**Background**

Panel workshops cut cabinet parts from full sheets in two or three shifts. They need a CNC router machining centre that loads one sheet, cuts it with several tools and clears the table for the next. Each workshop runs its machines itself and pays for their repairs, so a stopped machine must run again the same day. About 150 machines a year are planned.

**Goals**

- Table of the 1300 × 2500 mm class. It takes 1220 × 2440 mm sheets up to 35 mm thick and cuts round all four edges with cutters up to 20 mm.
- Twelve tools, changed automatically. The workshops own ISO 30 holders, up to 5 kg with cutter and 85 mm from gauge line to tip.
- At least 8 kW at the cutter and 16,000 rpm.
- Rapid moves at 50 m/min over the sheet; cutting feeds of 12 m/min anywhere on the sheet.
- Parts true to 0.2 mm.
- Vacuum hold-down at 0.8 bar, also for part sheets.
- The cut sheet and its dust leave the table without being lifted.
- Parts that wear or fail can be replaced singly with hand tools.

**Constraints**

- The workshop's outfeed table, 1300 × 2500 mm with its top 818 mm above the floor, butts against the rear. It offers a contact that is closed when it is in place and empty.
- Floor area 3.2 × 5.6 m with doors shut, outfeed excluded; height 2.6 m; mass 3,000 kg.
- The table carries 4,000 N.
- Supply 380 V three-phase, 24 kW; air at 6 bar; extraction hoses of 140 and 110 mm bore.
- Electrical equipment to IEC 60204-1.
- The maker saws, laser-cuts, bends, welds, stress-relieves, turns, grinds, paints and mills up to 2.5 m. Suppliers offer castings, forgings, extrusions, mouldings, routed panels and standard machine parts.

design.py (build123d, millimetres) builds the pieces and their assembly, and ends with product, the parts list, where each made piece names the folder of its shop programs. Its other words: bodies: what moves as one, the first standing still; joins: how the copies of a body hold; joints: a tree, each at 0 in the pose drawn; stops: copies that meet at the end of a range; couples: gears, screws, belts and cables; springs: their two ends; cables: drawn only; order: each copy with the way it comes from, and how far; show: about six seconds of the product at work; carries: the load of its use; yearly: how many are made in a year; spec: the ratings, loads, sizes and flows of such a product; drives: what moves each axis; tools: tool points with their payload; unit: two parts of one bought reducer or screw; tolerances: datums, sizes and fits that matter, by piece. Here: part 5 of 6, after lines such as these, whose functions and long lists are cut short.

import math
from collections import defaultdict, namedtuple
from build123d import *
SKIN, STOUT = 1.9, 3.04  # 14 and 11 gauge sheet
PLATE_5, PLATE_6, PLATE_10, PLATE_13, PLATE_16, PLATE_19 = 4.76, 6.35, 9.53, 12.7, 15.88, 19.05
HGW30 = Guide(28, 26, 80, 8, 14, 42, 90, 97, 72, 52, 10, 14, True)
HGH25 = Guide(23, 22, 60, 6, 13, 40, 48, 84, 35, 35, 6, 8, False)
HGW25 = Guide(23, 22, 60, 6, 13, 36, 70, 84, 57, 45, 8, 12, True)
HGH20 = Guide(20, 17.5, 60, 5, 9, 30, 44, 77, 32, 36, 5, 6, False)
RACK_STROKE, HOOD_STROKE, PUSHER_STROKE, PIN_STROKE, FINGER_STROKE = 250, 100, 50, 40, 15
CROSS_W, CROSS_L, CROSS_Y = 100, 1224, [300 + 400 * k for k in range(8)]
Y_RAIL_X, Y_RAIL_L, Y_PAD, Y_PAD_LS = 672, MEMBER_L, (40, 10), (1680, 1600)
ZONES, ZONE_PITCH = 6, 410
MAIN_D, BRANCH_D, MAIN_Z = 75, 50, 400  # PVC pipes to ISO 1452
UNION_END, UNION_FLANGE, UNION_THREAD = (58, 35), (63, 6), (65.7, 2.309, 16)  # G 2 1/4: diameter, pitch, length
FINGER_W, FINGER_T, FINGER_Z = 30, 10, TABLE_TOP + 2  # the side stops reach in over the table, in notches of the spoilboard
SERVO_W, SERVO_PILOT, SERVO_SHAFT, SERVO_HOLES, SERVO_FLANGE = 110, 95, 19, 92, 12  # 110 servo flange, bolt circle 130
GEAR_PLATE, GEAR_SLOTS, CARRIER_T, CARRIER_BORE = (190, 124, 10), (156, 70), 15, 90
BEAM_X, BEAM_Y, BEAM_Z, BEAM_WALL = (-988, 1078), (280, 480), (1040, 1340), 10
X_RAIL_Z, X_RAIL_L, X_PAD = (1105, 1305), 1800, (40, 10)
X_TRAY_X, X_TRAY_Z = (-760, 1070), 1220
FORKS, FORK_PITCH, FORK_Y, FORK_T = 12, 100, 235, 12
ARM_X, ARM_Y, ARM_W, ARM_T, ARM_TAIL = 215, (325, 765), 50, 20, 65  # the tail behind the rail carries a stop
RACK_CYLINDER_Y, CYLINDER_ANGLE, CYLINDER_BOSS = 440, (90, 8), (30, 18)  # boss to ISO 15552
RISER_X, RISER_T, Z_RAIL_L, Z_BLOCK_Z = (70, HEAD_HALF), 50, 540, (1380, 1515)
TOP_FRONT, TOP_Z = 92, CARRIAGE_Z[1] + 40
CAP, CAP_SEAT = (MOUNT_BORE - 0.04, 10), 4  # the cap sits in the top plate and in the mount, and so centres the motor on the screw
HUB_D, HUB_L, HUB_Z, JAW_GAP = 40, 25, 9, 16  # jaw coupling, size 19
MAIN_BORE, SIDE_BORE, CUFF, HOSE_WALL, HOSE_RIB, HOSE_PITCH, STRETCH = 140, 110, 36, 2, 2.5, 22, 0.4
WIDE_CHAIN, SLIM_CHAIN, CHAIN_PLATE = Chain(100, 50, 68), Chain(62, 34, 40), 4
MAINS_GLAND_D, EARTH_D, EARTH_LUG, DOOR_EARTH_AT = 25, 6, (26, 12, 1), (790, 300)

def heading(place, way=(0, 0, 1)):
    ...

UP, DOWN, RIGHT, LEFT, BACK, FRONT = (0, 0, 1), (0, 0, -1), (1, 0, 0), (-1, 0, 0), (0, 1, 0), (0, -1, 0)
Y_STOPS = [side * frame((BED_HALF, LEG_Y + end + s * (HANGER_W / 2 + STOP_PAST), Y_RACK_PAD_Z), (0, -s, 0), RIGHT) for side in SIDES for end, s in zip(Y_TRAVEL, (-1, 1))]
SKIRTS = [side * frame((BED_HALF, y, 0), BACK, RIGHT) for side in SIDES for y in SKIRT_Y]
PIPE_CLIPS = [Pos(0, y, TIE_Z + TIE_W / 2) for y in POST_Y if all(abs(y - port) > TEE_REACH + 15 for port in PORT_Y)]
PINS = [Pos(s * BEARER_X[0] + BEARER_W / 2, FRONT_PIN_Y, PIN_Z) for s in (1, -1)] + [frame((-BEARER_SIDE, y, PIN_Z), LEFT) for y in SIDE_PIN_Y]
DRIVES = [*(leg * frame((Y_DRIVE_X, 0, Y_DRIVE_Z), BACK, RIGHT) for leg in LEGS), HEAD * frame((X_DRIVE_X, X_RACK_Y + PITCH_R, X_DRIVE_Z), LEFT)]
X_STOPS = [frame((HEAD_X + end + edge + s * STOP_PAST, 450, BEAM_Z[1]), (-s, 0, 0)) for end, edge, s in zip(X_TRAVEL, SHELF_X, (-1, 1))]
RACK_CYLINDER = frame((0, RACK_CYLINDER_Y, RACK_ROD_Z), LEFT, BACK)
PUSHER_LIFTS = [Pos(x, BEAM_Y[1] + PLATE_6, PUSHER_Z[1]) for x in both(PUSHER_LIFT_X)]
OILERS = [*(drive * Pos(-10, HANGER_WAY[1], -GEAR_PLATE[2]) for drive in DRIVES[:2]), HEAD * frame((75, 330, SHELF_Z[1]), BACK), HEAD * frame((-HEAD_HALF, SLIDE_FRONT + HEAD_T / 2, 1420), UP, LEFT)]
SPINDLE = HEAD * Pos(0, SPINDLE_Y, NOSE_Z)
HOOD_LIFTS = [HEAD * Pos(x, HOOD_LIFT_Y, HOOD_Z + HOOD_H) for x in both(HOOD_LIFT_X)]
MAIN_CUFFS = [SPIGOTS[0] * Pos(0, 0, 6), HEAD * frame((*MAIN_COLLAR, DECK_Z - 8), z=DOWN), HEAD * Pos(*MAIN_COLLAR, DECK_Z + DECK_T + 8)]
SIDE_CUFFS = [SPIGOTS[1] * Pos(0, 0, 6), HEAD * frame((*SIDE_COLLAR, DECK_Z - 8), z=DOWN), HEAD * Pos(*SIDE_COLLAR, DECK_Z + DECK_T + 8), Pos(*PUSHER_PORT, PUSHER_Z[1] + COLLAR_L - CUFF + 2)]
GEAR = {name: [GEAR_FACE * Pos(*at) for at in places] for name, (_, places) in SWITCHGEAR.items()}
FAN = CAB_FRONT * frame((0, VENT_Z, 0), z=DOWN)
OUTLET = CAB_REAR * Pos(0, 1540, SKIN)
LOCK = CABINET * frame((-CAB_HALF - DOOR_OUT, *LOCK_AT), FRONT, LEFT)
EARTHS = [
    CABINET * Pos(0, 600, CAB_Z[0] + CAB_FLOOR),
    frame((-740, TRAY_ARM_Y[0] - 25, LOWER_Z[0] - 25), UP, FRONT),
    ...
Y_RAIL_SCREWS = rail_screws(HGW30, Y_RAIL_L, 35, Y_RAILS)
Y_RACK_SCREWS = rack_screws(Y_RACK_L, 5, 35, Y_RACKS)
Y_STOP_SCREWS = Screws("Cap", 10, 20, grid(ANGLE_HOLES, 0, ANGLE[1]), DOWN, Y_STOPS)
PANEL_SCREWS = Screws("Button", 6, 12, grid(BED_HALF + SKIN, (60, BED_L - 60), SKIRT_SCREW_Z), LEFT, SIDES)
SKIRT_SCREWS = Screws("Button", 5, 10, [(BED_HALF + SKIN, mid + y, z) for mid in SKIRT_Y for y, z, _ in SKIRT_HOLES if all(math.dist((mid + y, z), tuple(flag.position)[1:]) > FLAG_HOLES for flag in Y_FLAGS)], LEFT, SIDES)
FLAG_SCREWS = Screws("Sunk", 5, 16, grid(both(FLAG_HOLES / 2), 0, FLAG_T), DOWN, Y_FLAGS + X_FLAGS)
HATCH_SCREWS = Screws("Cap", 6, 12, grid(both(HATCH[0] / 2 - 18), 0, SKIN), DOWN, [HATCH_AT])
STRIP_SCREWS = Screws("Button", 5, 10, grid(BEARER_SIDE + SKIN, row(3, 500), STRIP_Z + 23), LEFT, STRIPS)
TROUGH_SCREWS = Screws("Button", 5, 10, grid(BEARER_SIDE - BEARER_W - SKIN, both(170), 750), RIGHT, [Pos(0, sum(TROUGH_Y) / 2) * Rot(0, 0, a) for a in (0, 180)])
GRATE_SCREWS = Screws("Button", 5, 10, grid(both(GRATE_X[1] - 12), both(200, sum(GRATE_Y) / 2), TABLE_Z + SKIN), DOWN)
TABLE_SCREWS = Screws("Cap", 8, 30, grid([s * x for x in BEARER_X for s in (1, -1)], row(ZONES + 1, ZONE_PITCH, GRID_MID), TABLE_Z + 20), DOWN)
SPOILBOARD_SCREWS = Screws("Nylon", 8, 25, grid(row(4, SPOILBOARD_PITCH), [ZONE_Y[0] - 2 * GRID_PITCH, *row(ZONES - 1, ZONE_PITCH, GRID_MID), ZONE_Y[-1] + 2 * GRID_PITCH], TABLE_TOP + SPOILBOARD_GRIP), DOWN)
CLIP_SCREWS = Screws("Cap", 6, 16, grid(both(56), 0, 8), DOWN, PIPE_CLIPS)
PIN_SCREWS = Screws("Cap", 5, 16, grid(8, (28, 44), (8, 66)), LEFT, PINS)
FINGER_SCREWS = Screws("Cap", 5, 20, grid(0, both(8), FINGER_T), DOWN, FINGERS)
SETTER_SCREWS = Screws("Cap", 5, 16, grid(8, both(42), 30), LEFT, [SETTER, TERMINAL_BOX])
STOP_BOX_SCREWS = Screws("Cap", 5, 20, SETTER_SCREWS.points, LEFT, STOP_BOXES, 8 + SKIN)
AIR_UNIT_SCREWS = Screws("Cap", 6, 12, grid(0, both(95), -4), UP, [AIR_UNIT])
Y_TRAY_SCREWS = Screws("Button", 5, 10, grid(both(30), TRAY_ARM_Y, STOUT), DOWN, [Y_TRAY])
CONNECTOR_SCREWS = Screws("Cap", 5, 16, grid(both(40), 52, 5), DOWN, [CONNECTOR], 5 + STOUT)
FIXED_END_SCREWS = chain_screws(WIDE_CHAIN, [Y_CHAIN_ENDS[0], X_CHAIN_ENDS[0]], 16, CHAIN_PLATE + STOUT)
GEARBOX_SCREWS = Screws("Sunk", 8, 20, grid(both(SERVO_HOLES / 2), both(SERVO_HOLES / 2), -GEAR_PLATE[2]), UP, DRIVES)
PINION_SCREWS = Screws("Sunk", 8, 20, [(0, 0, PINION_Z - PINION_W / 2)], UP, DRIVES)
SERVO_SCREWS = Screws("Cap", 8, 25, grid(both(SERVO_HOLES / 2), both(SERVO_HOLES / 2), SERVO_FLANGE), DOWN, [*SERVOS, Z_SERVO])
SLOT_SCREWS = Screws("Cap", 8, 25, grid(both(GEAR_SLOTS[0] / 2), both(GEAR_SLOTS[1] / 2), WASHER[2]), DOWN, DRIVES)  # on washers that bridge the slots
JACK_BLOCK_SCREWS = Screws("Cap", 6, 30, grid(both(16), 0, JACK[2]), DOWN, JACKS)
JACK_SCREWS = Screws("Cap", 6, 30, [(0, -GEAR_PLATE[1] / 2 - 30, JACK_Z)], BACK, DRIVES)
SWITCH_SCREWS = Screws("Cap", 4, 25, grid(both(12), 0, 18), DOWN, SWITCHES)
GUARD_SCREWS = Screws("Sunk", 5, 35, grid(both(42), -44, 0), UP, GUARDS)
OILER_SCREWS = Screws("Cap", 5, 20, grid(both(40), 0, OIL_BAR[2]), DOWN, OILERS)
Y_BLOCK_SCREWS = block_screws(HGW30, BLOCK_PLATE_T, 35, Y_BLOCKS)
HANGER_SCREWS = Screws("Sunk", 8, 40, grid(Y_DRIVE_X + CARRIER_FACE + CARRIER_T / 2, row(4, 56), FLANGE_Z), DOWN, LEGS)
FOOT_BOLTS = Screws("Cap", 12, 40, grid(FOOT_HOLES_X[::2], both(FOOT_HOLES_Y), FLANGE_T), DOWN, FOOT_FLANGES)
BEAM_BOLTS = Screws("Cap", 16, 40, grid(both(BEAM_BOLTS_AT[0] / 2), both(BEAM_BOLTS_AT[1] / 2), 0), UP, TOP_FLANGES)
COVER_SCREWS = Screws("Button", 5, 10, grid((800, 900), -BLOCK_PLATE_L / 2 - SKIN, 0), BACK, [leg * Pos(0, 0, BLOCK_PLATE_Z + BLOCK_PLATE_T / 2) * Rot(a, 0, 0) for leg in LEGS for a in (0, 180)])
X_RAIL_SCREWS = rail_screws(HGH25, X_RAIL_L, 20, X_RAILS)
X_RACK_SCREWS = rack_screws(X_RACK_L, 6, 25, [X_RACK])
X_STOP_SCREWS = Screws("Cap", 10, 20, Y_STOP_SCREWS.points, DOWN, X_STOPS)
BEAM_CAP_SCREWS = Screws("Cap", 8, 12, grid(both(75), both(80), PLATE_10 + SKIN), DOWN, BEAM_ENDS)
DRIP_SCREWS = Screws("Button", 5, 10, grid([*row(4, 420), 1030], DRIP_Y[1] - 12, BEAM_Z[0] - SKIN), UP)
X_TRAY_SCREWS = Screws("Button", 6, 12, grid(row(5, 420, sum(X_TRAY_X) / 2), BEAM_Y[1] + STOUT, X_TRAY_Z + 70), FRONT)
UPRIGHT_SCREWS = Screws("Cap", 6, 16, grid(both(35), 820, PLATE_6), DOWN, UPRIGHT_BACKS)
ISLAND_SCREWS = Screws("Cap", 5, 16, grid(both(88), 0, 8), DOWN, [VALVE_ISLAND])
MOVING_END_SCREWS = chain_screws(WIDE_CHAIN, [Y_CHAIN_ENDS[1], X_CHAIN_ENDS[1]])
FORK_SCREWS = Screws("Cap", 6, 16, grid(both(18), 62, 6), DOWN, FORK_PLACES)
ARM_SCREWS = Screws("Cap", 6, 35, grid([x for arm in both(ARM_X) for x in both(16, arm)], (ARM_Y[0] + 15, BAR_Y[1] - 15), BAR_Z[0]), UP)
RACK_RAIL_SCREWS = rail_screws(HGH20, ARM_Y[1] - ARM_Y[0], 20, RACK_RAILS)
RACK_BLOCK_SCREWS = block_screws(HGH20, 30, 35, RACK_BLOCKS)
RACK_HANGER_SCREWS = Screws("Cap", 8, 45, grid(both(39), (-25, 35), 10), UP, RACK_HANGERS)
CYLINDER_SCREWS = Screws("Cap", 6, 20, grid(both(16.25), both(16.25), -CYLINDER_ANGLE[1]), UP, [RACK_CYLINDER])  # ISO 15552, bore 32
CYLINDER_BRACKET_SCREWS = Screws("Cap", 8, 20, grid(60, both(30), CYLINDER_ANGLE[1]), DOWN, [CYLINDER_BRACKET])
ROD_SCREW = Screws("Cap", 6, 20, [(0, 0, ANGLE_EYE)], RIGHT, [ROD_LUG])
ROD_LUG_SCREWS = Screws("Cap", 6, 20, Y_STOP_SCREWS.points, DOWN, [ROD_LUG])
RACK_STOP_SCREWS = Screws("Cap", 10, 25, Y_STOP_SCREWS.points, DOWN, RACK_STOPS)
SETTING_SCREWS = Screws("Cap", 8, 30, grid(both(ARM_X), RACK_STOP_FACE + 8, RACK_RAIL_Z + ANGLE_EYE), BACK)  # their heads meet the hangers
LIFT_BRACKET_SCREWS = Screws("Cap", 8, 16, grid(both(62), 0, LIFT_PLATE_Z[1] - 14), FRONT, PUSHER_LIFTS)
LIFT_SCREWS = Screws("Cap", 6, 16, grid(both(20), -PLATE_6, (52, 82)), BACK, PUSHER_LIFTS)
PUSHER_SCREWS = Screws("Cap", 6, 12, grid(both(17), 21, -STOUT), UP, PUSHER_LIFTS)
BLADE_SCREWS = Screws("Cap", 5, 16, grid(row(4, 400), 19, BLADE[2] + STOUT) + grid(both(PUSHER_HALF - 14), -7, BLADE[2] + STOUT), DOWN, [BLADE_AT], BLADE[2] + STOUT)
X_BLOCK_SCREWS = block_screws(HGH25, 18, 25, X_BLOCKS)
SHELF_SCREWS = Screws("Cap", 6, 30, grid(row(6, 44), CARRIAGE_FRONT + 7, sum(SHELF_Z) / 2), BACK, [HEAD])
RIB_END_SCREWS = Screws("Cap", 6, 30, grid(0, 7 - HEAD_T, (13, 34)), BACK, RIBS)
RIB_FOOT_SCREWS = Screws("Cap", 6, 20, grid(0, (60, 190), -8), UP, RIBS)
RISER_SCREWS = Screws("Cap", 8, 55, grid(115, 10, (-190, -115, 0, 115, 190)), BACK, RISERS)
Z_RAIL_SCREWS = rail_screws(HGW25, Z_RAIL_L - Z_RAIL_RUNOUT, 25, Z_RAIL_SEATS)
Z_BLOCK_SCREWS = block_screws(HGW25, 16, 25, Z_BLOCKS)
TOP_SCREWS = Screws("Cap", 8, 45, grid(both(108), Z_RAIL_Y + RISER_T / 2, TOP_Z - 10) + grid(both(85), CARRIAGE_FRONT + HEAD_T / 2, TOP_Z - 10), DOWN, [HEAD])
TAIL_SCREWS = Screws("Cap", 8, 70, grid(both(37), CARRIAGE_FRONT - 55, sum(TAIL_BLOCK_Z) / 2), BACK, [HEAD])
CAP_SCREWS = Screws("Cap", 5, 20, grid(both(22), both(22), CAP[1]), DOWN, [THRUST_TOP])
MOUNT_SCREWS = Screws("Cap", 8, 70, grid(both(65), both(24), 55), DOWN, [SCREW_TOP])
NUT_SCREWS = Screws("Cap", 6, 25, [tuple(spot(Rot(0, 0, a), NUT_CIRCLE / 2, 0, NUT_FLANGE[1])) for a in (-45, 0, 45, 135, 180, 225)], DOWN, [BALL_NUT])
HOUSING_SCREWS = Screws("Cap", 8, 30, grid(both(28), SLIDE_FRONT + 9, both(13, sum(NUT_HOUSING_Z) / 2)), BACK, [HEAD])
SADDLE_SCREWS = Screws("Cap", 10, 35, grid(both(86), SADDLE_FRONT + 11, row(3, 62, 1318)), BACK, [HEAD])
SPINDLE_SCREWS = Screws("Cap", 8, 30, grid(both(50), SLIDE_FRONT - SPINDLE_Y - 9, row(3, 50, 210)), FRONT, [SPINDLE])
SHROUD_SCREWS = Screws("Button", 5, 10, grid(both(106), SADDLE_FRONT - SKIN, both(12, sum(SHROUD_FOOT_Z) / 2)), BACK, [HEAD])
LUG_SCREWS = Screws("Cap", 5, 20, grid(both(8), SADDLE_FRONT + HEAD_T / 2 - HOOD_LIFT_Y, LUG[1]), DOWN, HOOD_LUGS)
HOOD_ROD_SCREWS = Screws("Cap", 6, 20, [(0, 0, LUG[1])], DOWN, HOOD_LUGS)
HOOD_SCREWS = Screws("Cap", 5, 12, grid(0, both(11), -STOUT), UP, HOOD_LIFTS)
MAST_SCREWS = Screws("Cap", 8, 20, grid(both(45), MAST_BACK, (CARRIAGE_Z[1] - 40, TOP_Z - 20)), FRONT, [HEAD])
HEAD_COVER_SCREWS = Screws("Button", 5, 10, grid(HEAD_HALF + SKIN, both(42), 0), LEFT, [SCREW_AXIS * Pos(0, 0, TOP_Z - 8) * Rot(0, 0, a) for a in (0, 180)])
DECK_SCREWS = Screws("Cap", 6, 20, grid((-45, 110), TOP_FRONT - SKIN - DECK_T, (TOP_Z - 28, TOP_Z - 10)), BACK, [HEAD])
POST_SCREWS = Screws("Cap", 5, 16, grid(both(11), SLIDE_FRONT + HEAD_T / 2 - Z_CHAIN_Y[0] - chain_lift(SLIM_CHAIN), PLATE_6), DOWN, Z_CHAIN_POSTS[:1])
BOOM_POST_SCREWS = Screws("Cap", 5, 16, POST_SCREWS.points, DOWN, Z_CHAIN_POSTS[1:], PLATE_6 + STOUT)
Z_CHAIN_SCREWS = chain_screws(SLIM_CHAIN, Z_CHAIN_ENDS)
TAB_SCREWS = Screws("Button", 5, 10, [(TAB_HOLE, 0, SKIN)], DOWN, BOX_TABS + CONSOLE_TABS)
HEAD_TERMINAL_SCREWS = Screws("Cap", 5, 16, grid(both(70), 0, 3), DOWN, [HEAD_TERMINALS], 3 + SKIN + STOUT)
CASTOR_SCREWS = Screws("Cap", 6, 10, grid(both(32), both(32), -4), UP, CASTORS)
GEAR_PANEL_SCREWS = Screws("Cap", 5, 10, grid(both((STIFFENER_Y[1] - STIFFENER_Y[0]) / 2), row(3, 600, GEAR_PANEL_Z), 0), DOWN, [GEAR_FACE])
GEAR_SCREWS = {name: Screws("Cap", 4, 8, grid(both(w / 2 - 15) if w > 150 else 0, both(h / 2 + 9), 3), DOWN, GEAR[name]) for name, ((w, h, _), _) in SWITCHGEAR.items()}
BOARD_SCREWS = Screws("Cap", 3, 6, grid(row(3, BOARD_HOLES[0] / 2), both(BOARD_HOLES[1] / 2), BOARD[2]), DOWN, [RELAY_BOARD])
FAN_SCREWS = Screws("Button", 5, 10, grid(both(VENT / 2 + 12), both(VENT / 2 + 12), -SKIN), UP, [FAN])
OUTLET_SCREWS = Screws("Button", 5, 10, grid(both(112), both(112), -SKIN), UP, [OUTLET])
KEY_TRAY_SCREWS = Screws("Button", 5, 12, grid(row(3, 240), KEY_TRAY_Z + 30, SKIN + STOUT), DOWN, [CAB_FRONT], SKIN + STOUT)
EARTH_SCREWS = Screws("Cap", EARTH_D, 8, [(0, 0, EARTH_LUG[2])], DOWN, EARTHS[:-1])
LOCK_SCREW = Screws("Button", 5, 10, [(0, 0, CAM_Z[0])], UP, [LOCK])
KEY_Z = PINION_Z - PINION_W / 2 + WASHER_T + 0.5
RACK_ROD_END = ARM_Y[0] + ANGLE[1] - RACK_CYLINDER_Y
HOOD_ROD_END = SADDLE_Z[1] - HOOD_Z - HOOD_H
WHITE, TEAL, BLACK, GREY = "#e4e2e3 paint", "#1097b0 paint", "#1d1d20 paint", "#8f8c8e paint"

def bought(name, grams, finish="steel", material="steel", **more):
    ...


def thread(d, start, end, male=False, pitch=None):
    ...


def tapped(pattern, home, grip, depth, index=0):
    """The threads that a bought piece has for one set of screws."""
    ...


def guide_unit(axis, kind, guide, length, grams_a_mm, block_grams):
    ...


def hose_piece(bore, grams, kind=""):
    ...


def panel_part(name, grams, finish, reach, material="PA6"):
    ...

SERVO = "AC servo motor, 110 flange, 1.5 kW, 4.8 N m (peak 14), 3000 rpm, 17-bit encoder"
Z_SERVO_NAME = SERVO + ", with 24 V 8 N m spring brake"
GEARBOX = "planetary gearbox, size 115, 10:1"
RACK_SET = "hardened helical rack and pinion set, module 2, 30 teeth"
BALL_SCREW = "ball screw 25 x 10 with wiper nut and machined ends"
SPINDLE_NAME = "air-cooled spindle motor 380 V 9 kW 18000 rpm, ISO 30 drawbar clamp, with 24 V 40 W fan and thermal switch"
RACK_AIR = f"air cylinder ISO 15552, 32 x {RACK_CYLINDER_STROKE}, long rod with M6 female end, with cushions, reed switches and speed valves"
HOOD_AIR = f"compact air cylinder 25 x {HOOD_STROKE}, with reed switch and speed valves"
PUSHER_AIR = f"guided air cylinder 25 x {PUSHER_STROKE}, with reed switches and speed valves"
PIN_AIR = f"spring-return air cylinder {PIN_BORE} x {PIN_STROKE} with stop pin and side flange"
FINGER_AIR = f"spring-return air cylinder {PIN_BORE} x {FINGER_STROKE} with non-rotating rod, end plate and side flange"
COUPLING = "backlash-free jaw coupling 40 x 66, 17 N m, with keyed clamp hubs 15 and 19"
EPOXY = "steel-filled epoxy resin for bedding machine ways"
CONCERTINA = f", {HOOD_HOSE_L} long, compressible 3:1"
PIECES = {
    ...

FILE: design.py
    "Locknut": bought("self-locking bearing nut M20x1, 32 x 10", 30, threads=[thread(20, (0, 0, 0), (0, 0, 10), pitch=1)]),
    "Levelling foot": bought("levelling foot M24", 680, "zinc steel", threads=[thread(24, (0, 0, 11), (0, 0, 80), True)]),
    "Buffer": bought("rubber buffer 30 x 20 with M8 stud", 25, "#b9a23c plastic", "rubber NBR", threads=[thread(8, (0, 0, 0), (0, 0, -10), True)]),
    "Stop sleeve": bought("rubber bump stop 56 x 28 x 47", 95, "black rubber", "rubber NBR"),
    "Rail bedding": bought(EPOXY, 560, "grey plastic", "resin"),
    "Rack bedding": bought(EPOXY + ", non-sag", 390, "grey plastic", "resin"),
    "Zone gasket": bought("closed-cell EPDM foam gasket cord 10 x 10", 60, "black rubber", "foam"),
    "Door seal": bought("self-adhesive EPDM foam sealing strip 15 x 5", 45, "black rubber", "foam"),
    **guide_unit("Y", "HGW30CC", HGW30, Y_RAIL_L, 4.47, 1090),
    **guide_unit("X", "HGH25CA", HGH25, X_RAIL_L, 3.21, 510),
    **guide_unit("Z", "HGW25CC", HGW25, Z_RAIL_L, 3.21, 590),
    **guide_unit("Rack", "HGH20CA", HGH20, ARM_Y[1] - ARM_Y[0], 2.21, 300),
    # Only the backs of the racks are teal; their teeth are bare
    "Y rack": bought(RACK_SET, 11700, "#2f7f86 paint"),
    "X rack": bought(RACK_SET, 6600, "#2f7f86 paint"),
    "Pinion": bought(RACK_SET, 510),
    "Gearbox": bought(GEARBOX, 4300, BLACK, threads=tapped(GEARBOX_SCREWS, DRIVES[0], GEAR_PLATE[2], 15) + tapped(SERVO_SCREWS, DRIVES[0], SERVO_FLANGE, 16)),
    "Gearbox output": bought(GEARBOX, 1100, threads=[thread(8, (0, 0, KEY_Z), (0, 0, KEY_Z + 18))]),
    "Gearbox input": bought(GEARBOX, 600),
    "Servo": bought(SERVO, 4800, BLACK),
    "Servo rotor": bought(SERVO, 1900),
    "Z servo": bought(Z_SERVO_NAME, 6200, BLACK),
    "Z servo rotor": bought(Z_SERVO_NAME, 2200),
    "Ball screw": bought(BALL_SCREW, 2100, threads=[thread(20, (0, 0, TOP_Z - CAP_SEAT), (0, 0, TOP_Z + HUB_Z), True, 1)]),
    "Ball nut": bought(BALL_SCREW, 500),
    "Screw hub": bought(COUPLING, 80, "aluminium", "aluminium"),
    "Motor hub": bought(COUPLING, 75, "aluminium", "aluminium"),
    "Coupling spider": bought(COUPLING, 10, "red plastic", "TPU"),
    "Spindle": bought(SPINDLE_NAME, 21000, TEAL, "aluminium", threads=tapped(SPINDLE_SCREWS, SPINDLE, 16, 16.5)),
    "Spindle shaft": bought(SPINDLE_NAME, 8000),
    "Tool holder": bought("tool holder ISO 30 with ER32 clamping collet and pull stud", 700),
    "Cutter": bought("two-flute carbide-tipped router cutter 8 x 70, with flutes 36 long", 21),
    "Tool fork": bought("ISO 30 tool holder clip", 70, "white plastic", "acetal (POM)"),
    "Brush": bought("self-adhesive nylon brush ring 164 x 60", 130, "#dcc3b2 plastic", "PA6"),
    "Strip brush": bought("self-adhesive nylon strip brush, 25 long bristles", 120, "black plastic", "PA6"),
    "Rack cylinder": bought(RACK_AIR, 900, "aluminium", "aluminium", threads=tapped(CYLINDER_SCREWS, RACK_CYLINDER, CYLINDER_ANGLE[1], 14)),
    "Rack piston": bought(RACK_AIR, 400, threads=[thread(6, (0, 0, RACK_ROD_END), (0, 0, RACK_ROD_END + 12))]),
    "Hood cylinder": bought(HOOD_AIR, 330, "aluminium", "aluminium", threads=tapped(HOOD_SCREWS, HOOD_LIFTS[0], STOUT, 10.5)),
    "Hood piston": bought(HOOD_AIR, 130, threads=[thread(6, (0, 0, HOOD_ROD_END), (0, 0, HOOD_ROD_END - 14))]),
    "Pusher cylinder": bought(PUSHER_AIR, 750, "aluminium", "aluminium", threads=tapped(LIFT_SCREWS, PUSHER_LIFTS[0], PLATE_6, 11.6)),
    "Pusher piston": bought(PUSHER_AIR, 450, threads=tapped(PUSHER_SCREWS, PUSHER_LIFTS[0], STOUT, 12)),
    "Pin cylinder": bought(PIN_AIR, 330, "aluminium", "aluminium"),
    "Stop pin": bought(PIN_AIR, 170),
    "Finger cylinder": bought(FINGER_AIR, 350, "aluminium", "aluminium"),
    "Finger piston": bought(FINGER_AIR, 210, threads=tapped(FINGER_SCREWS, PINS[2], FINGER_T, 11.6)),
    "Valve island": bought("four 5/2 solenoid valves 24 V 2 W on a manifold, with sensor terminals", 1700, "aluminium", "aluminium"),
    "Air unit": bought("air filter, regulator and oiler, 6 bar, with lock-out, 24 V 3 W dump valve that vents without current, dry take-off, pressure switch and 24 V 2 W 3/2 valve", 1500, "aluminium", "aluminium"),
    "Oil pump": bought("automatic oil pump 24 V 20 W, 1.5 l, with its own timer", 2400, "#16698a plastic", "PC"),
    "Oil distributor": bought("oil distributor with five metering valves, for 4 mm tube", 150, "brass", "brass"),
    "Oil wick": bought("felt oil wick with a nipple for 4 mm tube", 2, "felt", "felt"),
    "Tee": bought("PVC tee 75 x 50", 330, "grey plastic", "PVC"),
    "Pipe cap": bought("PVC cap 75", 110, "grey plastic", "PVC"),
    "Zone valve": bought("vacuum solenoid valve DN40, 24 V 12 W, with union thread and hose tail", 1300, "grey plastic", "PVC", threads=[thread(UNION_THREAD[0], (0, 0, 0), (0, 0, UNION_THREAD[2] + 4), True, UNION_THREAD[1])]),
    "Union end": bought("PVC union end 50 with O-ring", 45, "grey plastic", "PVC"),
    "Union nut": bought("PVC union nut for pipe 50", 60, "grey plastic", "PVC", threads=[thread(UNION_THREAD[0], (0, 0, -4), (0, 0, UNION_THREAD[2]), pitch=UNION_THREAD[1])]),
    "Zone hose": bought(f"wire-reinforced vacuum hose, bore {BRANCH_D}", 110, "light grey plastic", "TPU"),
    "Pump hose": bought(f"wire-reinforced vacuum hose, bore {MAIN_D}", 2100, "light grey plastic", "TPU"),
    "Zone hose clip": bought("worm drive hose clip 40-60", 25, flexible=True),
    "Pump hose clip": bought("worm drive hose clip 70-90", 32, flexible=True),
    "Pipe clip": bought("pipe clip 75", 70, "black plastic", "PP"),
    "Vacuum pump": bought("water ring vacuum pump set 380 V 7.5 kW, 300 m3/h, with hose tail, filter trap, non-return valve and tank", 200000, GREY),
    "Main hood hose": hose_piece(MAIN_BORE, 850, CONCERTINA),
    "Main top hose": hose_piece(MAIN_BORE, 800),
    "Side hood hose": hose_piece(SIDE_BORE, 650, CONCERTINA),
    "Side top hose": hose_piece(SIDE_BORE, 1100),
    "Main hose cuff": bought(f"screw-on hose cuff {MAIN_BORE}", 40, "#dcbcab plastic", "TPU"),
    "Side hose cuff": bought(f"screw-on hose cuff {SIDE_BORE}", 30, "#dcbcab plastic", "TPU"),
    "Pusher hose": hose_piece(SIDE_BORE, 1150),
    "Main hose clip": bought("worm drive hose clip 130-150", 50, flexible=True),
    "Side hose clip": bought("worm drive hose clip 100-120", 45, flexible=True),
    **{f"{axis} chain{end}": bought(f"cable chain {size.width} x {size.height} with end brackets, {axis} axis", 120 if end else grams, "black plastic", "PA6-GF30")
       for axis, size, grams in (("Y", WIDE_CHAIN, 3400), ("X", WIDE_CHAIN, 2400), ("Z", SLIM_CHAIN, 750)) for end in ("", " end")},
    "Proximity sensor": bought("inductive proximity sensor 24 V, flush, range 5 mm", 50, "#d9a514 plastic", "PBT-GF30"),
    "Z sensor": bought("inductive proximity sensor 24 V, 4 mm on all metals, side face active", 50, "#d9a514 plastic", "PBT-GF30"),
    "Tool setter": bought("tool length sensor 24 V, carbide faced", 600),
    "Bed socket": bought("modular heavy-duty socket 500 V 40 A, keyed", 450, "grey paint", "aluminium"),
    "Bed plug": bought("modular heavy-duty plug 500 V 40 A, keyed", 500, "grey paint", "aluminium"),
    "Head terminals": bought("terminal blocks 500 V 24 A on a rail", 300, "grey plastic", "PA6"),
    "Breaker": bought("circuit breaker, three poles, 380 V 50 A", 800, "light grey plastic", "PA6"),
    **{f"{name} breaker": bought(f"circuit breaker, three poles, 380 V {amps} A", 350, "light grey plastic", "PA6") for name, amps in (("Servo", 16), ("Spindle", 32), ("Control", 6))},
    "Motor protector": bought("motor protection circuit breaker 380 V, set to 15 A", 300, "light grey plastic", "PA6"),
    "Mains filter": bought("mains filter 380 V 50 A", 2600, "zinc steel"),
    "Contactor": bought("contactor 380 V 40 A, 24 V coil, with mirror contact", 600, "light grey plastic", "PA6"),
    "Safety relay": bought("two-channel safety relay 24 V 5 W with feedback loop, instant contacts and two delayed sets", 480, "yellow plastic", "PA6"),
    "Brake relay": bought("relay 24 V 6 A on a socket, with varistor", 90, "light grey plastic", "PA6"),
    "Power supply": bought("power supply 380 V to 24 V 15 A", 1300, "aluminium", "aluminium"),
    "Servo drive": bought("servo drive 380 V 1.5 kW, 5.4 A (peak 14 A)", 2400, "dark grey plastic", "PC"),
    "Inverter": bought("spindle inverter 380 V 11 kW 25 A", 6000, "dark grey paint", "aluminium"),
    "Controller": bought("CNC controller 24 V 25 W", 2200, "zinc steel"),
    "Braking resistor": bought("braking resistor 50 ohm in an aluminium case, with thermal cut-out", 1200, "aluminium", "aluminium"),
    "Terminal rail": bought("terminal blocks 500 V 57 A on a rail, with earth terminals and fused 24 V terminals", 1000, "grey plastic", "PA6"),
    "Signal rail": bought("two-tier terminal blocks 24 V 10 A on a rail", 800, "grey plastic", "PA6"),
    "Screen": bought("19.5 inch panel screen 24 V 20 W", 3200, "#221a1d plastic", "ABS"),
    "Stop button": panel_part("emergency stop mushroom button 22 mm, two channels", 60, "red plastic", 45),
    **{f"{colour} button": panel_part("push button 22 mm, 24 V", 35, f"{colour.lower()} plastic", 45) for colour in ("White", "Red", "Green", "Black")},
    "Isolator": panel_part("mains isolator switch 380 V 63 A", 220, "red plastic", 60),
    "Gland": panel_part("cable gland M22", 15, "black plastic", 10),
    "Mains gland": bought("cable gland M25", 22, "black plastic", "PA6", threads=[thread(MAINS_GLAND_D, (0, 0, 0), (0, 0, -10), True, 1.5)]),
    "Gland nut": bought("panel nut M25x1.5", 12, threads=[thread(MAINS_GLAND_D, (0, 0, 0), (0, 0, 6), pitch=1.5)]),
    "Cable grommet": bought("push-in multi-cable grommet with strain relief, 170 x 70", 140, "black rubber", "rubber EPDM"),
    "Panel nut": bought("panel nut M22x1.5", 8, threads=[thread(22, (0, 0, 0), (0, 0, 5), pitch=1.5)]),
    "Stop box": bought("emergency stop button in a box, two channels", 220, "red plastic", "PC"),
    "Outfeed socket": panel_part("keyed panel socket 22 mm, 24 V, two poles", 25, "black plastic", 20),
    "Terminal box": bought("terminal box 24 V, eight poles", 150, "black plastic", "PC"),
    "Pendant": bought("handwheel pendant 5 V with magnet back and coiled cord", 450, "#2b2724 plastic", "ABS"),
    "Pendant cord": bought("handwheel pendant 5 V with magnet back and coiled cord", 200, "black rubber", "TPU"),
    "Filter fan": bought("filter fan 24 V 20 W", 1800, "grey plastic", "ABS", threads=tapped(FAN_SCREWS, FAN, SKIN, 9.7)),
    "Outlet filter": bought("outlet filter 250", 450, "grey plastic", "ABS", threads=tapped(OUTLET_SCREWS, OUTLET, SKIN, 9.7)),
    "Castor": bought("braked castor 66, 150 kg", 550, "zinc steel"),
    "Hinge pin": bought("weld-on lift-off hinge 14 x 80", 70, WHITE),
    "Hinge socket": bought("weld-on lift-off hinge 14 x 80", 40, WHITE),
    "Lock body": panel_part("quarter-turn cam lock for a triangular key", 45, "chrome", 18, "zinc"),
    "Lock key": bought("quarter-turn cam lock for a triangular key", 22, "chrome", "zinc", threads=tapped(LOCK_SCREW, LOCK, 0.5, 11)),
    "Lock cam": bought("ramped tongue 36 for a quarter-turn lock", 20, "zinc steel"),
}

# ================================================================ order of assembly, which also sorts the copies into bodies
BODIES = defaultdict(list, bed=[])


def some(name, *numbers):
    return [f"{name}-{n}" for n in numbers]


def each(name, last, first=1):
    return some(name, *range(first, last + 1))


def put(body, names, way=UP, travel=100, moving=None, **how):
    """One step. moving: the other parts of a bought unit, each with its body."""
    names, moving = [names] if isinstance(names, str) else names, moving or {}
    BODIES[body] += names
    for name, other in moving.items():
        BODIES[other].append(name)
    return [{"put": [*names, *moving], **(how or {"from": list(way), "travel": travel})}]


def fasten(body, pattern, *sets, clear=2, via=()):
    """Drives some sets of a pattern, or all: one step for each way that they come from. via: the rest of their way in."""
    ways, nuts = defaultdict(list), []
    for k in sets or range(len(pattern.sets)):
        way = tuple(round(v) for v in heading(pattern.sets[k][0]))
        ways[way] += pattern.copies(k)
        if pattern.nuts:
            nuts += put(body, pattern.nut_copies(k), [-v for v in way], 12)
    return [step for way, names in ways.items() for step in put(body, names, path=[[(pattern.length + clear) * v for v in way], *via])] + nuts


def earth(body, k):
    return put(body, f"Earth lug-{k + 1}", heading(EARTHS[k]), 20) + fasten(body, EARTH_SCREWS, k)


def bench(name, steps, way=UP, travel=100, **how):
    """Builds a group aside, then fits it."""
    return [{"group": name, "steps": steps}, {"put": [f"@{name}"], **(how or {"from": list(way), "travel": travel})}]


PIN_NAMES, PIN_STROKES = [f"pin {k + 1}" for k in range(len(PINS))], [PIN_STROKE] * 2 + [FINGER_STROKE] * 2
PIN_UNITS = [(f"{cylinder}-{n}", f"{piston}-{n}") for cylinder, piston in (("Pin cylinder", "Stop pin"), ("Finger cylinder", "Finger piston")) for n in (1, 2)]


def bed_steps():
    b = "bed"
    steps = put(b, each("Foot plate", 6)) + put(b, each("Foot cheek", 12)) + put(b, each("Lower member", 2)) + put(b, each("Tray arm", 2), LEFT, 200)
    steps += put(b, each("Post", 10)) + put(b, each("Tie", 5), UP, 250) + put(b, each("Upper member", 2)) + put(b, each("Cross member", len(CROSS_Y)))
    steps += put(b, [*each("Inner bearer", 2), "Right bearer-1", "Left bearer-1"]) + put(b, "Table apron-1", FRONT)
    steps += put(b, each("Levelling foot", 6), DOWN) + put(b, each("Nut M24", 6), UP, 65)
    steps += put(b, each("Rail bedding", 2) + each("Rack bedding", 2), in_place="poured")
    for n, out in enumerate((RIGHT, LEFT), 1):
        for name in (f"Y rail pad-{n}", f"Short rail pad-{n}"):
            steps += put(b, name, path=[[0, 0, 20], [100 * v for v in out]])
        steps += put(b, f"Y rack pad-{2 * n - 1}", out) + put(b, f"Y rack pad-{2 * n}", out)
    steps += put(b, each("Y rail", 2)) + fasten(b, Y_RAIL_SCREWS)
    for k, out in enumerate((RIGHT, LEFT)):
        steps += put(b, f"Y rack-{k + 1}", out)
    steps += fasten(b, Y_RACK_SCREWS)
    steps += put(b, "Air unit-1", RIGHT, 160) + fasten(b, AIR_UNIT_SCREWS) + put(b, each("Pipe clip", len(PIPE_CLIPS))) + fasten(b, CLIP_SCREWS)
    main = put(b, "Pipe cap-1") + put(b, "Front pipe-1", BACK)
    for k in range(1, ZONES + 1):
        main += put(b, f"Tee-{k}", BACK) + put(b, f"Main pipe-{k}" if k < ZONES else "Tail pipe-1", BACK)
    steps += bench("manifold", main, path=[[0, 0, 60], [0, 3300, 0]])
    unions = [bench(f"valve {n}", put(b, f"Union end-{n}") + put(b, f"Zone valve-{n}") + put(b, f"Union nut-{n}", DOWN), UP, 320) for n in range(1, ZONES + 1)]
    steps += put(b, each("Valve nipple", ZONES)) + sum(unions, [])
    for pin, name, (cylinder, piston) in zip(PINS, PIN_NAMES, PIN_UNITS):
        steps += put(b, cylinder, heading(pin, RIGHT), 60, {piston: name})
    steps += fasten(b, PIN_SCREWS, clear=40, via=[[0, 0, 200]]) + bench("table", put(b, "Grid table-1") + put(b, each("Zone pipe", ZONES), DOWN))
    steps += put(b, each("Washer", len(TABLE_SCREWS.places))) + fasten(b, TABLE_SCREWS)
    steps += put(b, each("Zone hose", ZONES), in_place="threaded") + put(b, each("Zone hose clip", 2 * ZONES), in_place="opened")
    steps += put(b, each("Zone gasket", ZONES)) + put(b, "Spoilboard-1") + fasten(b, SPOILBOARD_SCREWS)
    for k, name in enumerate(PIN_NAMES[2:]):
        steps += put(name, f"Stop finger-{k + 1}") + fasten(name, FINGER_SCREWS, k)
    steps += bench("trough", put(b, "Dust trough-1") + put(b, "Side collar-3", BACK), UP, 220) + fasten(b, TROUGH_SCREWS)
    return steps + put(b, "Trough grate-1") + fasten(b, GRATE_SCREWS)


DRIVE_NAMES = ("right", "left", "x")


def drive_steps(k, body):
    """One rack drive: built on the bench, set into its hole, then jacked into mesh."""
    n, pinion, rotor = k + 1, f"{DRIVE_NAMES[k]} pinion", f"{DRIVE_NAMES[k]} rotor"
    out, rackward = heading(DRIVES[k]), heading(DRIVES[k], BACK)
    unit = put(body, f"Gearbox-{n}", moving={f"Gearbox output-{n}": pinion, f"Gearbox input-{n}": rotor})
    unit += put(body, f"Gearbox plate-{n}", -out) + fasten(body, GEARBOX_SCREWS, k) + put(pinion, f"Key-{n}", rackward, 20)
    unit += put(pinion, f"Pinion-{n}", -out) + put(pinion, f"Pinion washer-{n}", -out) + fasten(pinion, PINION_SCREWS, k)
    unit += put(body, f"Servo-{n}", out, 60, {f"Servo rotor-{n}": rotor}) + fasten(body, SERVO_SCREWS, k)
    steps = bench(f"{DRIVE_NAMES[k]} drive", unit, path=[list(rackward * -7), list(out * 80)])
    fitted = len(TABLE_SCREWS.places) + k * len(SLOT_SCREWS.points)
    steps += put(body, each("Washer", fitted + len(SLOT_SCREWS.points), fitted + 1), out, 20) + fasten(body, SLOT_SCREWS, k)
    steps += put(body, f"Jack block-{n}", -rackward, 40) + fasten(body, JACK_BLOCK_SCREWS, k)
    return steps + put(body, f"Nut M6-{n}", -rackward, 20) + fasten(body, JACK_SCREWS, k)


def oiler_steps(k, body):
    wick = put(body, f"Oil wick-{k + 1}", heading(DRIVES[k], FRONT), 30) if k < len(DRIVES) else []
    return wick + put(body, f"Oil distributor-{k + 1}", heading(OILERS[k])) + fasten(body, OILER_SCREWS, k)

def gantry_steps():
    g, steps = "gantry", []
    for k, out in enumerate((RIGHT, LEFT)):
        n = k + 1
        truck = put(g, each("Y block", 2 * n, 2 * n - 1)) + put(g, f"Block plate-{n}") + fasten(g, Y_BLOCK_SCREWS, 2 * k, 2 * k + 1)
        truck += put(g, f"Drive hanger-{n}", DOWN) + fasten(g, HANGER_SCREWS, k)
        truck += put(g, each("Proximity sensor", 2 * n, 2 * n - 1), -Vector(out)) + fasten(g, SWITCH_SCREWS, 2 * k, 2 * k + 1)
        truck += put(g, f"Pinion guard-{n}", DOWN) + fasten(g, GUARD_SCREWS, k) + oiler_steps(k, g)
        leg = put(g, f"Foot flange-{n}") + put(g, f"Upright-{n}") + put(g, f"Gusset-{n}", FRONT) + put(g, f"Top flange-{n}")
        steps += bench(f"truck {n}", truck, FRONT, 520) + put("bed", each("Buffer bracket", 2 * n, 2 * n - 1), out)
        steps += bench(f"leg {n}", leg) + fasten(g, FOOT_BOLTS, k, via=[[0, 20, 0], [0, 0, 500]]) + drive_steps(k, g)
    beam = put(g, "Beam-1") + put(g, "End plate-1", RIGHT) + put(g, "End plate-2", LEFT) + put(g, each("Beam seat", 2), DOWN)
    steps += bench("beam", beam + put(g, each("X rail pad", 2), FRONT) + put(g, "X rack pad-1")) + put(g, each("Dowel", 4), DOWN, 40) + fasten(g, BEAM_BOLTS) + put(g, each("Dowel", 8, 5), UP, 40)
    steps += put(g, each("X rail", 2), FRONT) + fasten(g, X_RAIL_SCREWS) + put(g, "X rack-1") + fasten(g, X_RACK_SCREWS)
    steps += put(g, some("Switch flag", 5, 6)) + fasten(g, FLAG_SCREWS, 4, 5) + put(g, some("Buffer bracket", 5, 6)) + fasten(g, X_STOP_SCREWS) + fasten("bed", Y_STOP_SCREWS)
    for k, stop in enumerate(Y_STOPS + X_STOPS, 1):
        steps += put("bed" if k <= len(Y_STOPS) else g, f"Buffer-{k}", heading(stop, RIGHT), 15)
    steps += put(g, "Beam cap-1", RIGHT) + put(g, "Beam cap-2", LEFT) + fasten(g, BEAM_CAP_SCREWS) + put(g, "Drip tray-1", FRONT) + fasten(g, DRIP_SCREWS)
    steps += put(g, ["X chain tray-1", "Valve island-1", "Oil pump-1", "Y chain bracket-1"], BACK)
    return steps + fasten(g, X_TRAY_SCREWS) + fasten(g, ISLAND_SCREWS) + fasten(g, UPRIGHT_SCREWS) + earth(g, 2)


def rack_steps():
    g, r, p = "gantry", "tool rack", "pusher"
    rack = put(r, "Tool bar-1") + put(r, each("Tool fork", FORKS)) + fasten(r, FORK_SCREWS) + put(r, [*each("Rack arm", 2), "Rod lug-1"])
    rack += fasten(r, ARM_SCREWS) + fasten(r, ROD_LUG_SCREWS) + put(r, each("Rack rail", 2)) + fasten(r, RACK_RAIL_SCREWS)
    rack += put(g, each("Rack block", 4), BACK, 450) + put(g, each("Rack hanger", 2)) + fasten(g, RACK_BLOCK_SCREWS)
    rack += put(r, some("Buffer bracket", 7, 8)) + fasten(r, RACK_STOP_SCREWS) + fasten(r, SETTING_SCREWS) + put(r, each("Nut M8", 2), BACK, 20)
    cylinder = put(g, "Cylinder bracket-1") + put(g, "Rack cylinder-1", BACK, 130, {"Rack piston-1": r}) + fasten(g, CYLINDER_SCREWS)
    steps = bench("rack cylinder", cylinder, BACK, 200) + fasten(g, CYLINDER_BRACKET_SCREWS)
    pusher = put(p, "Pusher-1") + put(p, "Pusher end-1", RIGHT) + put(p, "Pusher end-2", LEFT) + put(p, "Side collar-2")
    pusher += put(p, "Pusher blade-1", DOWN) + fasten(p, BLADE_SCREWS) + put(p, "Strip brush-1", BACK)
    for n in (1, 2):
        pusher += put(g, f"Pusher cylinder-{n}", moving={f"Pusher piston-{n}": p})
    pusher += fasten(p, PUSHER_SCREWS) + put(g, each("Lift bracket", 2), FRONT) + fasten(g, LIFT_SCREWS)
    steps += bench("rack", rack, path=[[0, 0, -6], [0, -590, 0]]) + fasten(g, RACK_HANGER_SCREWS, clear=15, via=[[0, 700, 0]]) + fasten(r, ROD_SCREW)
    return steps + bench("sheet pusher", pusher, BACK, 480) + fasten(g, LIFT_BRACKET_SCREWS)


HOOD_WALLS = ["Hood outer wall-1", "Hood inner wall-1"]


def head_steps():
    c, s, z, h = "carriage", "slide", "z screw", "hood"
    steps = put(c, each("X block", 4), LEFT, 520) + put(c, "Carriage plate-1", FRONT) + fasten(c, X_BLOCK_SCREWS)
    shelf = put(c, "Motor shelf-1") + put(c, each("Shelf rib", 2)) + fasten(c, RIB_FOOT_SCREWS) + put(c, some("Proximity sensor", 5, 6), DOWN) + fasten(c, SWITCH_SCREWS, 4, 5)
    shelf += put(c, "Pinion guard-3", DOWN) + fasten(c, GUARD_SCREWS, 2) + oiler_steps(2, c)
    steps += bench("shelf", shelf, UP, 280) + fasten(c, SHELF_SCREWS) + fasten(c, RIB_END_SCREWS) + drive_steps(2, c)
    steps += put(c, [*each("Rail riser", 2), *each("Z sensor", 2)], FRONT) + fasten(c, RISER_SCREWS) + fasten(c, SWITCH_SCREWS, 6, 7)
    steps += put(c, each("Z rail", 2), FRONT) + fasten(c, Z_RAIL_SCREWS) + put(s, each("Z block", 4), UP, 300)
    screw = put(z, "Ball screw-1", moving={"Ball nut-1": s}) + put(s, "Nut housing-1", DOWN, 400) + fasten(s, NUT_SCREWS) + put(c, "Stop sleeve-1", DOWN)
    screw += put(z, "Tail inner ring-1", DOWN, 30, {"Tail outer ring-1": c}) + put(c, "Top plate-1")
    for n in (1, 2):
        screw += put(z, f"Thrust inner ring-{n}", moving={f"Thrust outer ring-{n}": c})
    screw += put(z, "Locknut-1") + put(c, "Bearing cap-1") + fasten(c, CAP_SCREWS)
    # The screw hangs in its top bearings, and the tail block finds its place on it before it is screwed tight
    steps += bench("screw", screw, UP, 540) + fasten(c, TOP_SCREWS) + put(c, "Tail block-1", DOWN, 40) + fasten(c, TAIL_SCREWS) + put(c, "Buffer-7", DOWN, 15)
    steps += put(z, ["Screw hub-1", "Coupling spider-1", "Motor hub-1"]) + put(c, "Motor mount-1") + fasten(c, MOUNT_SCREWS)
    steps += put(c, "Z servo-1", moving={"Z servo rotor-1": z}) + fasten(c, SERVO_SCREWS, 3)
    plate = put(s, "Slide plate-1") + put(s, "Chain post-1") + fasten(s, POST_SCREWS) + oiler_steps(3, s)
    steps += put(c, "Head cover-1", FRONT, 160) + fasten(c, HEAD_COVER_SCREWS) + bench("slide plate", plate, FRONT) + fasten(s, Z_BLOCK_SCREWS) + fasten(s, HOUSING_SCREWS)
    mast = put(c, "Mast-1") + put(c, "Chain boom-1", BACK) + put(c, "Chain ledge-1", RIGHT) + put(c, "Junction box-1") + put(c, "Junction hoop-1", UP, 320)
    mast += put(c, each("Weld tab", 2), BACK) + put(c, "Head terminals-1", BACK, 220) + fasten(c, HEAD_TERMINAL_SCREWS) + put(c, "Chain post-2") + fasten(c, BOOM_POST_SCREWS) + earth(c, 3)
    steps += bench("mast", mast, UP, 520) + fasten(c, MAST_SCREWS) + put(c, "Junction lid-1", BACK) + fasten(c, TAB_SCREWS, 0, 1)
    deck = put(c, "Hose deck-1") + put(c, ["Main collar-1", "Side collar-1", *each("Hose stake", 2)]) + put(c, "Fascia-1", FRONT)
    steps += put(c, ["Z chain-1", "Z chain end-2"], LEFT, 100, {"Z chain end-1": s}) + fasten(s, Z_CHAIN_SCREWS, 0) + fasten(c, Z_CHAIN_SCREWS, 1)
    steps += bench("hose bracket", deck, FRONT, 200) + fasten(c, DECK_SCREWS)
    motor = put(s, "Spindle-1", moving={"Spindle shaft-1": "spindle"}) + put(s, "Spindle saddle-1", BACK) + fasten(s, SPINDLE_SCREWS) + put(s, each("Hood lug", 2)) + fasten(s, LUG_SCREWS)
    steps += bench("spindle motor", motor, FRONT, 360) + fasten(s, SADDLE_SCREWS)
    steps += bench("shroud", put(s, "Right shroud-1") + put(s, "Left shroud-1", LEFT), FRONT, 260) + fasten(s, SHROUD_SCREWS)
    hood = put(h, "Hood pan-1") + put(h, HOOD_WALLS) + put(h, "Hood top-1") + put(h, ["Main spigot-1", "Side spigot-1"]) + put(h, "Brush-1", DOWN)
    for n in (1, 2):
        hood += put(h, f"Hood cylinder-{n}", moving={f"Hood piston-{n}": s})
    return steps + bench("dust hood", hood + fasten(h, HOOD_SCREWS), DOWN) + fasten(s, HOOD_ROD_SCREWS)


# Each hose end: its body, the clip round it and the spigot in it
HOSE_ENDS = {
    "Main hose cuff-1": ("hood", "Main hose clip-1", "Main spigot-1"),
    "Side hose cuff-1": ("hood", "Side hose clip-1", "Side spigot-1"),
    "Main hood hose-1": ("carriage", "Main hose clip-2", "Main collar-1"),
    "Side hood hose-1": ("carriage", "Side hose clip-2", "Side collar-1"),
    "Main top hose-1": ("carriage", "Main hose clip-3", "Main collar-1"),
    "Side top hose-1": ("carriage", "Side hose clip-3", "Side collar-1"),
    "Pusher hose-1": ("pusher", "Side hose clip-4", "Side collar-2"),
}


SKIRT_NAMES = ["Skirt-1", "Hatch skirt-1", "Skirt-2", "Skirt-3"]


def panel_steps():
    b = "bed"
    steps = []
    for k, (name, place) in enumerate(zip(SKIRT_NAMES, SKIRTS)):
        behind_it = each("Skirt inlay", 3 * k + 3, 3 * k + 1) + each("Clinch nut", 2) * ("Hatch" in name)
        steps += bench(f"skirt {k + 1}", put(b, name) + put(b, behind_it, -heading(place)), heading(place))
    steps += fasten(b, SKIRT_SCREWS)
    for k, out in enumerate((RIGHT, LEFT)):
        steps += put(b, each("Switch flag", 2 * k + 2, 2 * k + 1) + each("Rail cover", 2 * k + 2, 2 * k + 1), out, 150)
    steps += fasten(b, FLAG_SCREWS, 0, 1, 2, 3) + fasten(b, STRIP_SCREWS) + put(b, ["Hatch-1", "Terminal box-1"], RIGHT) + put(b, "Tool setter-1", LEFT)
    return steps + fasten(b, HATCH_SCREWS) + fasten(b, SETTER_SCREWS)


def last_steps():
    b, g, c = "bed", "gantry", "carriage"
    steps = bench("front panel", put(b, "Front panel-1") + put(b, each("Front inlay", 2), BACK), FRONT, 260)
    rear = put(b, "Rear panel-1") + put(b, ["Gland-2", "Outfeed socket-1", *each("Stop box", 2)], BACK) + put(b, each("Panel nut", 11, 10), FRONT) + fasten(b, STOP_BOX_SCREWS)
    steps += bench("rear panel", rear, BACK, 240) + fasten(b, PANEL_SCREWS)
    steps += put(b, "Y chain tray-1") + fasten(b, Y_TRAY_SCREWS) + put(b, "Bed socket-1") + fasten(b, CONNECTOR_SCREWS) + put(b, "Bed plug-1", FRONT) + earth(b, 1)
    steps += put(b, "Vacuum pump-1", LEFT) + put(b, "Pump hose-1", in_place="threaded") + put(b, each("Pump hose clip", 2), in_place="opened")
    steps += put(g, "Drive cover-1", RIGHT, 380) + put(g, "Drive cover-2", LEFT, 380) + fasten(g, COVER_SCREWS)
    steps += put(g, ["Y chain-1", "Y chain end-2"], moving={"Y chain end-1": b}, path=[[0, 0, 60], [-200, 0, 0]]) + fasten(b, FIXED_END_SCREWS, 0) + fasten(g, MOVING_END_SCREWS, 0)
    steps += put(c, ["X chain-1", "X chain end-2"], moving={"X chain end-1": g}, path=[[0, 0, 52], [0, 200, 0]]) + fasten(g, FIXED_END_SCREWS, 1) + fasten(c, MOVING_END_SCREWS, 1)
    ways = {"Main hose cuff-1": heading(MAIN_CUFFS[0]), "Side hose cuff-1": heading(SIDE_CUFFS[0])}
    # A hood hose is squeezed short, pushed onto its collar and screwed into its cuff; a clip is opened, wrapped round and drawn tight
    for name, (body, clip, _) in HOSE_ENDS.items():
        steps += put(body, name, in_place="threaded") if "hood" in name else put(body, name, ways.get(name, UP), CUFF + 2)
        steps += put(body, clip, in_place="opened")
    return steps + bench("tool", put("spindle", "Tool holder-1") + put("spindle", "Cutter-1", DOWN), DOWN, 180)


def cabinet_steps():
    b, doorway = "bed", [-800, 0, 0]
    shell = put(b, "Cabinet floor-1") + put(b, ["Cabinet side-1", "Door frame-1"]) + put(b, each("Stiffener", 2), LEFT) + put(b, "Cabinet roof-1")
    shell += put(b, "Cabinet front-1", FRONT) + put(b, "Cabinet rear-1", BACK) + put(b, "Cable hook-1", RIGHT) + put(b, each("Hinge pin", 2), LEFT)
    shell += put(b, [*each("Castor", 4), "Cable grommet-1"], DOWN) + fasten(b, CASTOR_SCREWS) + put(b, ["Outlet filter-1", "Isolator-1", "Mains gland-1"], BACK) + earth(b, 0)
    shell += put(b, ["Cabinet inlay-1", "Filter fan-1"], path=[[0, 300, 0], [0, 0, 200], doorway]) + fasten(b, FAN_SCREWS)
    shell += fasten(b, OUTLET_SCREWS, via=[[0, -300, -200], doorway]) + put(b, "Gland-1", RIGHT) + put(b, "Panel nut-7", LEFT) + put(b, ["Panel nut-8", "Gland nut-1"], FRONT)
    panel = put(b, "Mounting panel-1") + put(b, each("Standoff", 6), RIGHT) + put(b, "Relay board-1", LEFT) + fasten(b, BOARD_SCREWS)
    for name, places in GEAR.items():
        panel += put(b, each(name, len(places)), LEFT) + fasten(b, GEAR_SCREWS[name])
    shell += bench("switchgear", panel, path=[[-20, 0, 0], [0, -30, -40], doorway]) + fasten(b, GEAR_PANEL_SCREWS)
    console = put(b, "Console frame-1") + put(b, "Console well-1", BACK) + put(b, "Console band-1", BACK) + put(b, "Console band-2", BACK) + put(b, each("Weld tab", 6, 3), BACK)
    console += put(b, each("Stud", 4), FRONT) + put(b, "Screen-1", BACK) + put(b, each("Nut M4", 4), BACK) + put(b, "Button plate-1", FRONT)
    console += put(b, ["Stop button-1", *each("White button", 2), "Red button-1", "Green button-1", "Black button-1"], FRONT) + put(b, each("Panel nut", 6), BACK)
    shell += bench("console", console, FRONT) + fasten(b, TAB_SCREWS, 2, 3, 4, 5, via=[[0, 100, 0], doorway])
    shell += bench("tray", put(b, "Keyboard tray-1") + put(b, "Tray rim-1") + put(b, each("Tray stay", 2), DOWN), FRONT) + fasten(b, KEY_TRAY_SCREWS) + put(b, "Door seal-1", LEFT)
    door = put("door", "Cabinet door-1") + put("door", each("Hinge socket", 2), BACK)
    door += put("door", "Earth stud-1", LEFT) + put("door", "Earth lug-5", RIGHT) + put("door", "Nut M6-4", RIGHT)
    door += put("door", "Lock body-1", LEFT, 60, {"Lock key-1": "lock"}) + put("door", "Panel nut-9", RIGHT) + put("lock", "Lock cam-1", RIGHT) + fasten("lock", LOCK_SCREW)
    return bench("cabinet", shell + bench("door", door, path=[[0, 0, 32], [0, 13, 0], [-100, 0, 0]]) + put(b, ["Notice frame-1", "Pendant-1", "Pendant cord-1"], RIGHT), FRONT, 300)


ORDER = bed_steps() + panel_steps() + gantry_steps() + rack_steps() + head_steps() + last_steps() + cabinet_steps()


# ================================================================ joins
def joined(how, firsts, seconds):
    """Joins each of the first copies to its share of the second."""
    firsts, seconds = ([names] if isinstance(names, str) else names for names in (firsts, seconds))
    return [[name, seconds[k * len(seconds) // len(firsts)], how] for k, name in enumerate(firsts)]


BEARERS = [*each("Inner bearer", 2), "Right bearer-1", "Left bearer-1"]
CABINET_WALLS = ["Cabinet side-1", "Door frame-1", "Cabinet front-1", "Cabinet rear-1"]
# MAG fillet welds on tube and plate; TIG on sheet, ground flush
WELDS = [
    (each("Foot cheek", 12), each("Foot plate", 6)), (each("Foot cheek", 12), each("Lower member", 2)), (each("Tray arm", 2), "Lower member-2"),
    (each("Post", 10), each("Lower member", 2)), (each("Post", 10), each("Upper member", 2)), (each("Tie", 5), each("Post", 5)), (each("Tie", 5), each("Post", 10, 6)),
    *((each("Cross member", 8), name) for name in [*each("Upper member", 2), *BEARERS[2:]]), *((each("Cross member", 7), name) for name in BEARERS[:2]),
    (BEARERS, "Table apron-1"), ("Side collar-3", "Dust trough-1"), ("Left shroud-1", "Right shroud-1"),
    *((each(name, 2), each("Upright", 2)) for name in ("Foot flange", "Gusset", "Top flange")), (each("Gusset", 2), each("Foot flange", 2)),
    ([*each("End plate", 2), *each("Beam seat", 2), *each("X rail pad", 2), "X rack pad-1"], "Beam-1"), ([*each("Pusher end", 2), "Side collar-2"], "Pusher-1"),
    (["Mast-1", "Chain ledge-1", "Junction box-1"], "Chain boom-1"), (["Junction box-1", *each("Weld tab", 2)], "Junction hoop-1"),
    (["Main collar-1", "Side collar-1", "Fascia-1", *each("Hose stake", 2)], "Hose deck-1"), (HOOD_WALLS, "Hood pan-1"), ([*HOOD_WALLS, "Main spigot-1", "Side spigot-1"], "Hood top-1"),
    (CABINET_WALLS, "Cabinet floor-1"), (CABINET_WALLS, "Cabinet roof-1"), *((CABINET_WALLS[:2], name) for name in CABINET_WALLS[2:]),
    ([*each("Stiffener", 2), "Cable hook-1"], "Cabinet side-1"), (each("Hinge pin", 2), "Door frame-1"), (each("Hinge socket", 2), "Cabinet door-1"),
    ([*each("Console band", 2), "Console well-1"], "Console frame-1"), (some("Weld tab", 4, 6, 3, 5), each("Console band", 2)), (["Tray rim-1", *each("Tray stay", 2)], "Keyboard tray-1"),
]
# Solvent cement on PVC, epoxy in the table and under the Y pads, adhesive tape under trim, brushes and door seal
BONDS = [
    (["Front pipe-1", *each("Main pipe", ZONES - 1)], each("Tee", ZONES)), ([*each("Main pipe", ZONES - 1), "Tail pipe-1"], each("Tee", ZONES)),
    ("Pipe cap-1", "Front pipe-1"), (each("Valve nipple", ZONES), each("Tee", ZONES)), (each("Valve nipple", ZONES), each("Union end", ZONES)), (each("Zone pipe", ZONES), "Grid table-1"),
    *((each(name, 2), each("Rail bedding", 2)) for name in ("Upper member", "Y rail pad", "Short rail pad")), (each("Upper member", 2), each("Rack bedding", 2)), (each("Y rack pad", 4), each("Rack bedding", 2)),
    (each("Skirt inlay", 12), SKIRT_NAMES), ("Strip brush-1", "Pusher-1"),
    (each("Front inlay", 2), "Front panel-1"), ("Cabinet inlay-1", "Cabinet front-1"), ("Notice frame-1", "Cabinet side-1"), ("Brush-1", "Hood pan-1"), ("Door seal-1", "Door frame-1"),
]
JOINS = [
    *(join for pair in WELDS for join in joined("weld", *pair)),
    *(join for pair in BONDS for join in joined("glue", *pair)),
    *joined("press", each("Zone gasket", ZONES), "Grid table-1"), *joined("press", "Stop sleeve-1", "Tail block-1"), *joined("press", "Earth stud-1", "Cabinet door-1"),
    *joined("press", each("Clinch nut", 2), "Hatch skirt-1"), *joined("press", each("Standoff", 6), "Mounting panel-1"), *joined("press", each("Stud", 4), "Console well-1"),
    *joined("press", each("Dowel", 4), each("Top flange", 2)), *joined("press", each("Dowel", 4), each("Beam seat", 2)), *joined("press", "Tail inner ring-1", "Ball screw-1"),
    *joined("press", each("Dowel", 8, 5), each("Foot flange", 2)), *joined("press", each("Dowel", 8, 5), each("Block plate", 2)), *joined("press", each("Oil wick", 3), each("Pinion guard", 3)),
    *joined("press", "Bed plug-1", "Bed socket-1"),  # pushed onto its contacts, then held by two locking levers
    *joined("press", "Cable grommet-1", "Cabinet floor-1"), *joined("magnet", "Pendant-1", "Cabinet side-1"),
    *joined("clamp", "Cutter-1", "Tool holder-1"),  # by the collet, which its nut draws into a cone
    *joined("clamp", "Tool holder-1", "Spindle shaft-1"),  # by the sprung drawbar, which air releases
    *joined("clamp", ["Ball screw-1", "Z servo rotor-1"], ["Screw hub-1", "Motor hub-1"]),
    *joined("snap", ["Front pipe-1", *some("Main pipe", 3, 5), "Tail pipe-1"], each("Pipe clip", len(PIPE_CLIPS))),
    # A cuff is stretched over its spigot, and the clip is drawn tight round both
    *(join for name, (_, clip, spigot) in HOSE_ENDS.items() for join in ([name, spigot, "press"], [clip, name, "clamp"])),
    *joined("press", each("Zone hose", ZONES), each("Zone valve", ZONES)), *joined("press", each("Zone hose", ZONES), each("Zone pipe", ZONES)),
    *joined("press", "Pump hose-1", "Tail pipe-1"), *joined("press", "Pump hose-1", "Vacuum pump-1"),
    *joined("clamp", each("Zone hose clip", 2 * ZONES), each("Zone hose", ZONES)), *joined("clamp", each("Pump hose clip", 2), "Pump hose-1"),
]


# ================================================================ cables and air lines
AIR, OIL, EARTH = "blue plastic", "white plastic", "#7fae2a plastic"
LOOM_Z, BEAM_RUN, LEG_RUNS = 240, (BEAM_Y[1] + 12, X_TRAY_Z - 22), [(790, 588), (-945, 535)]
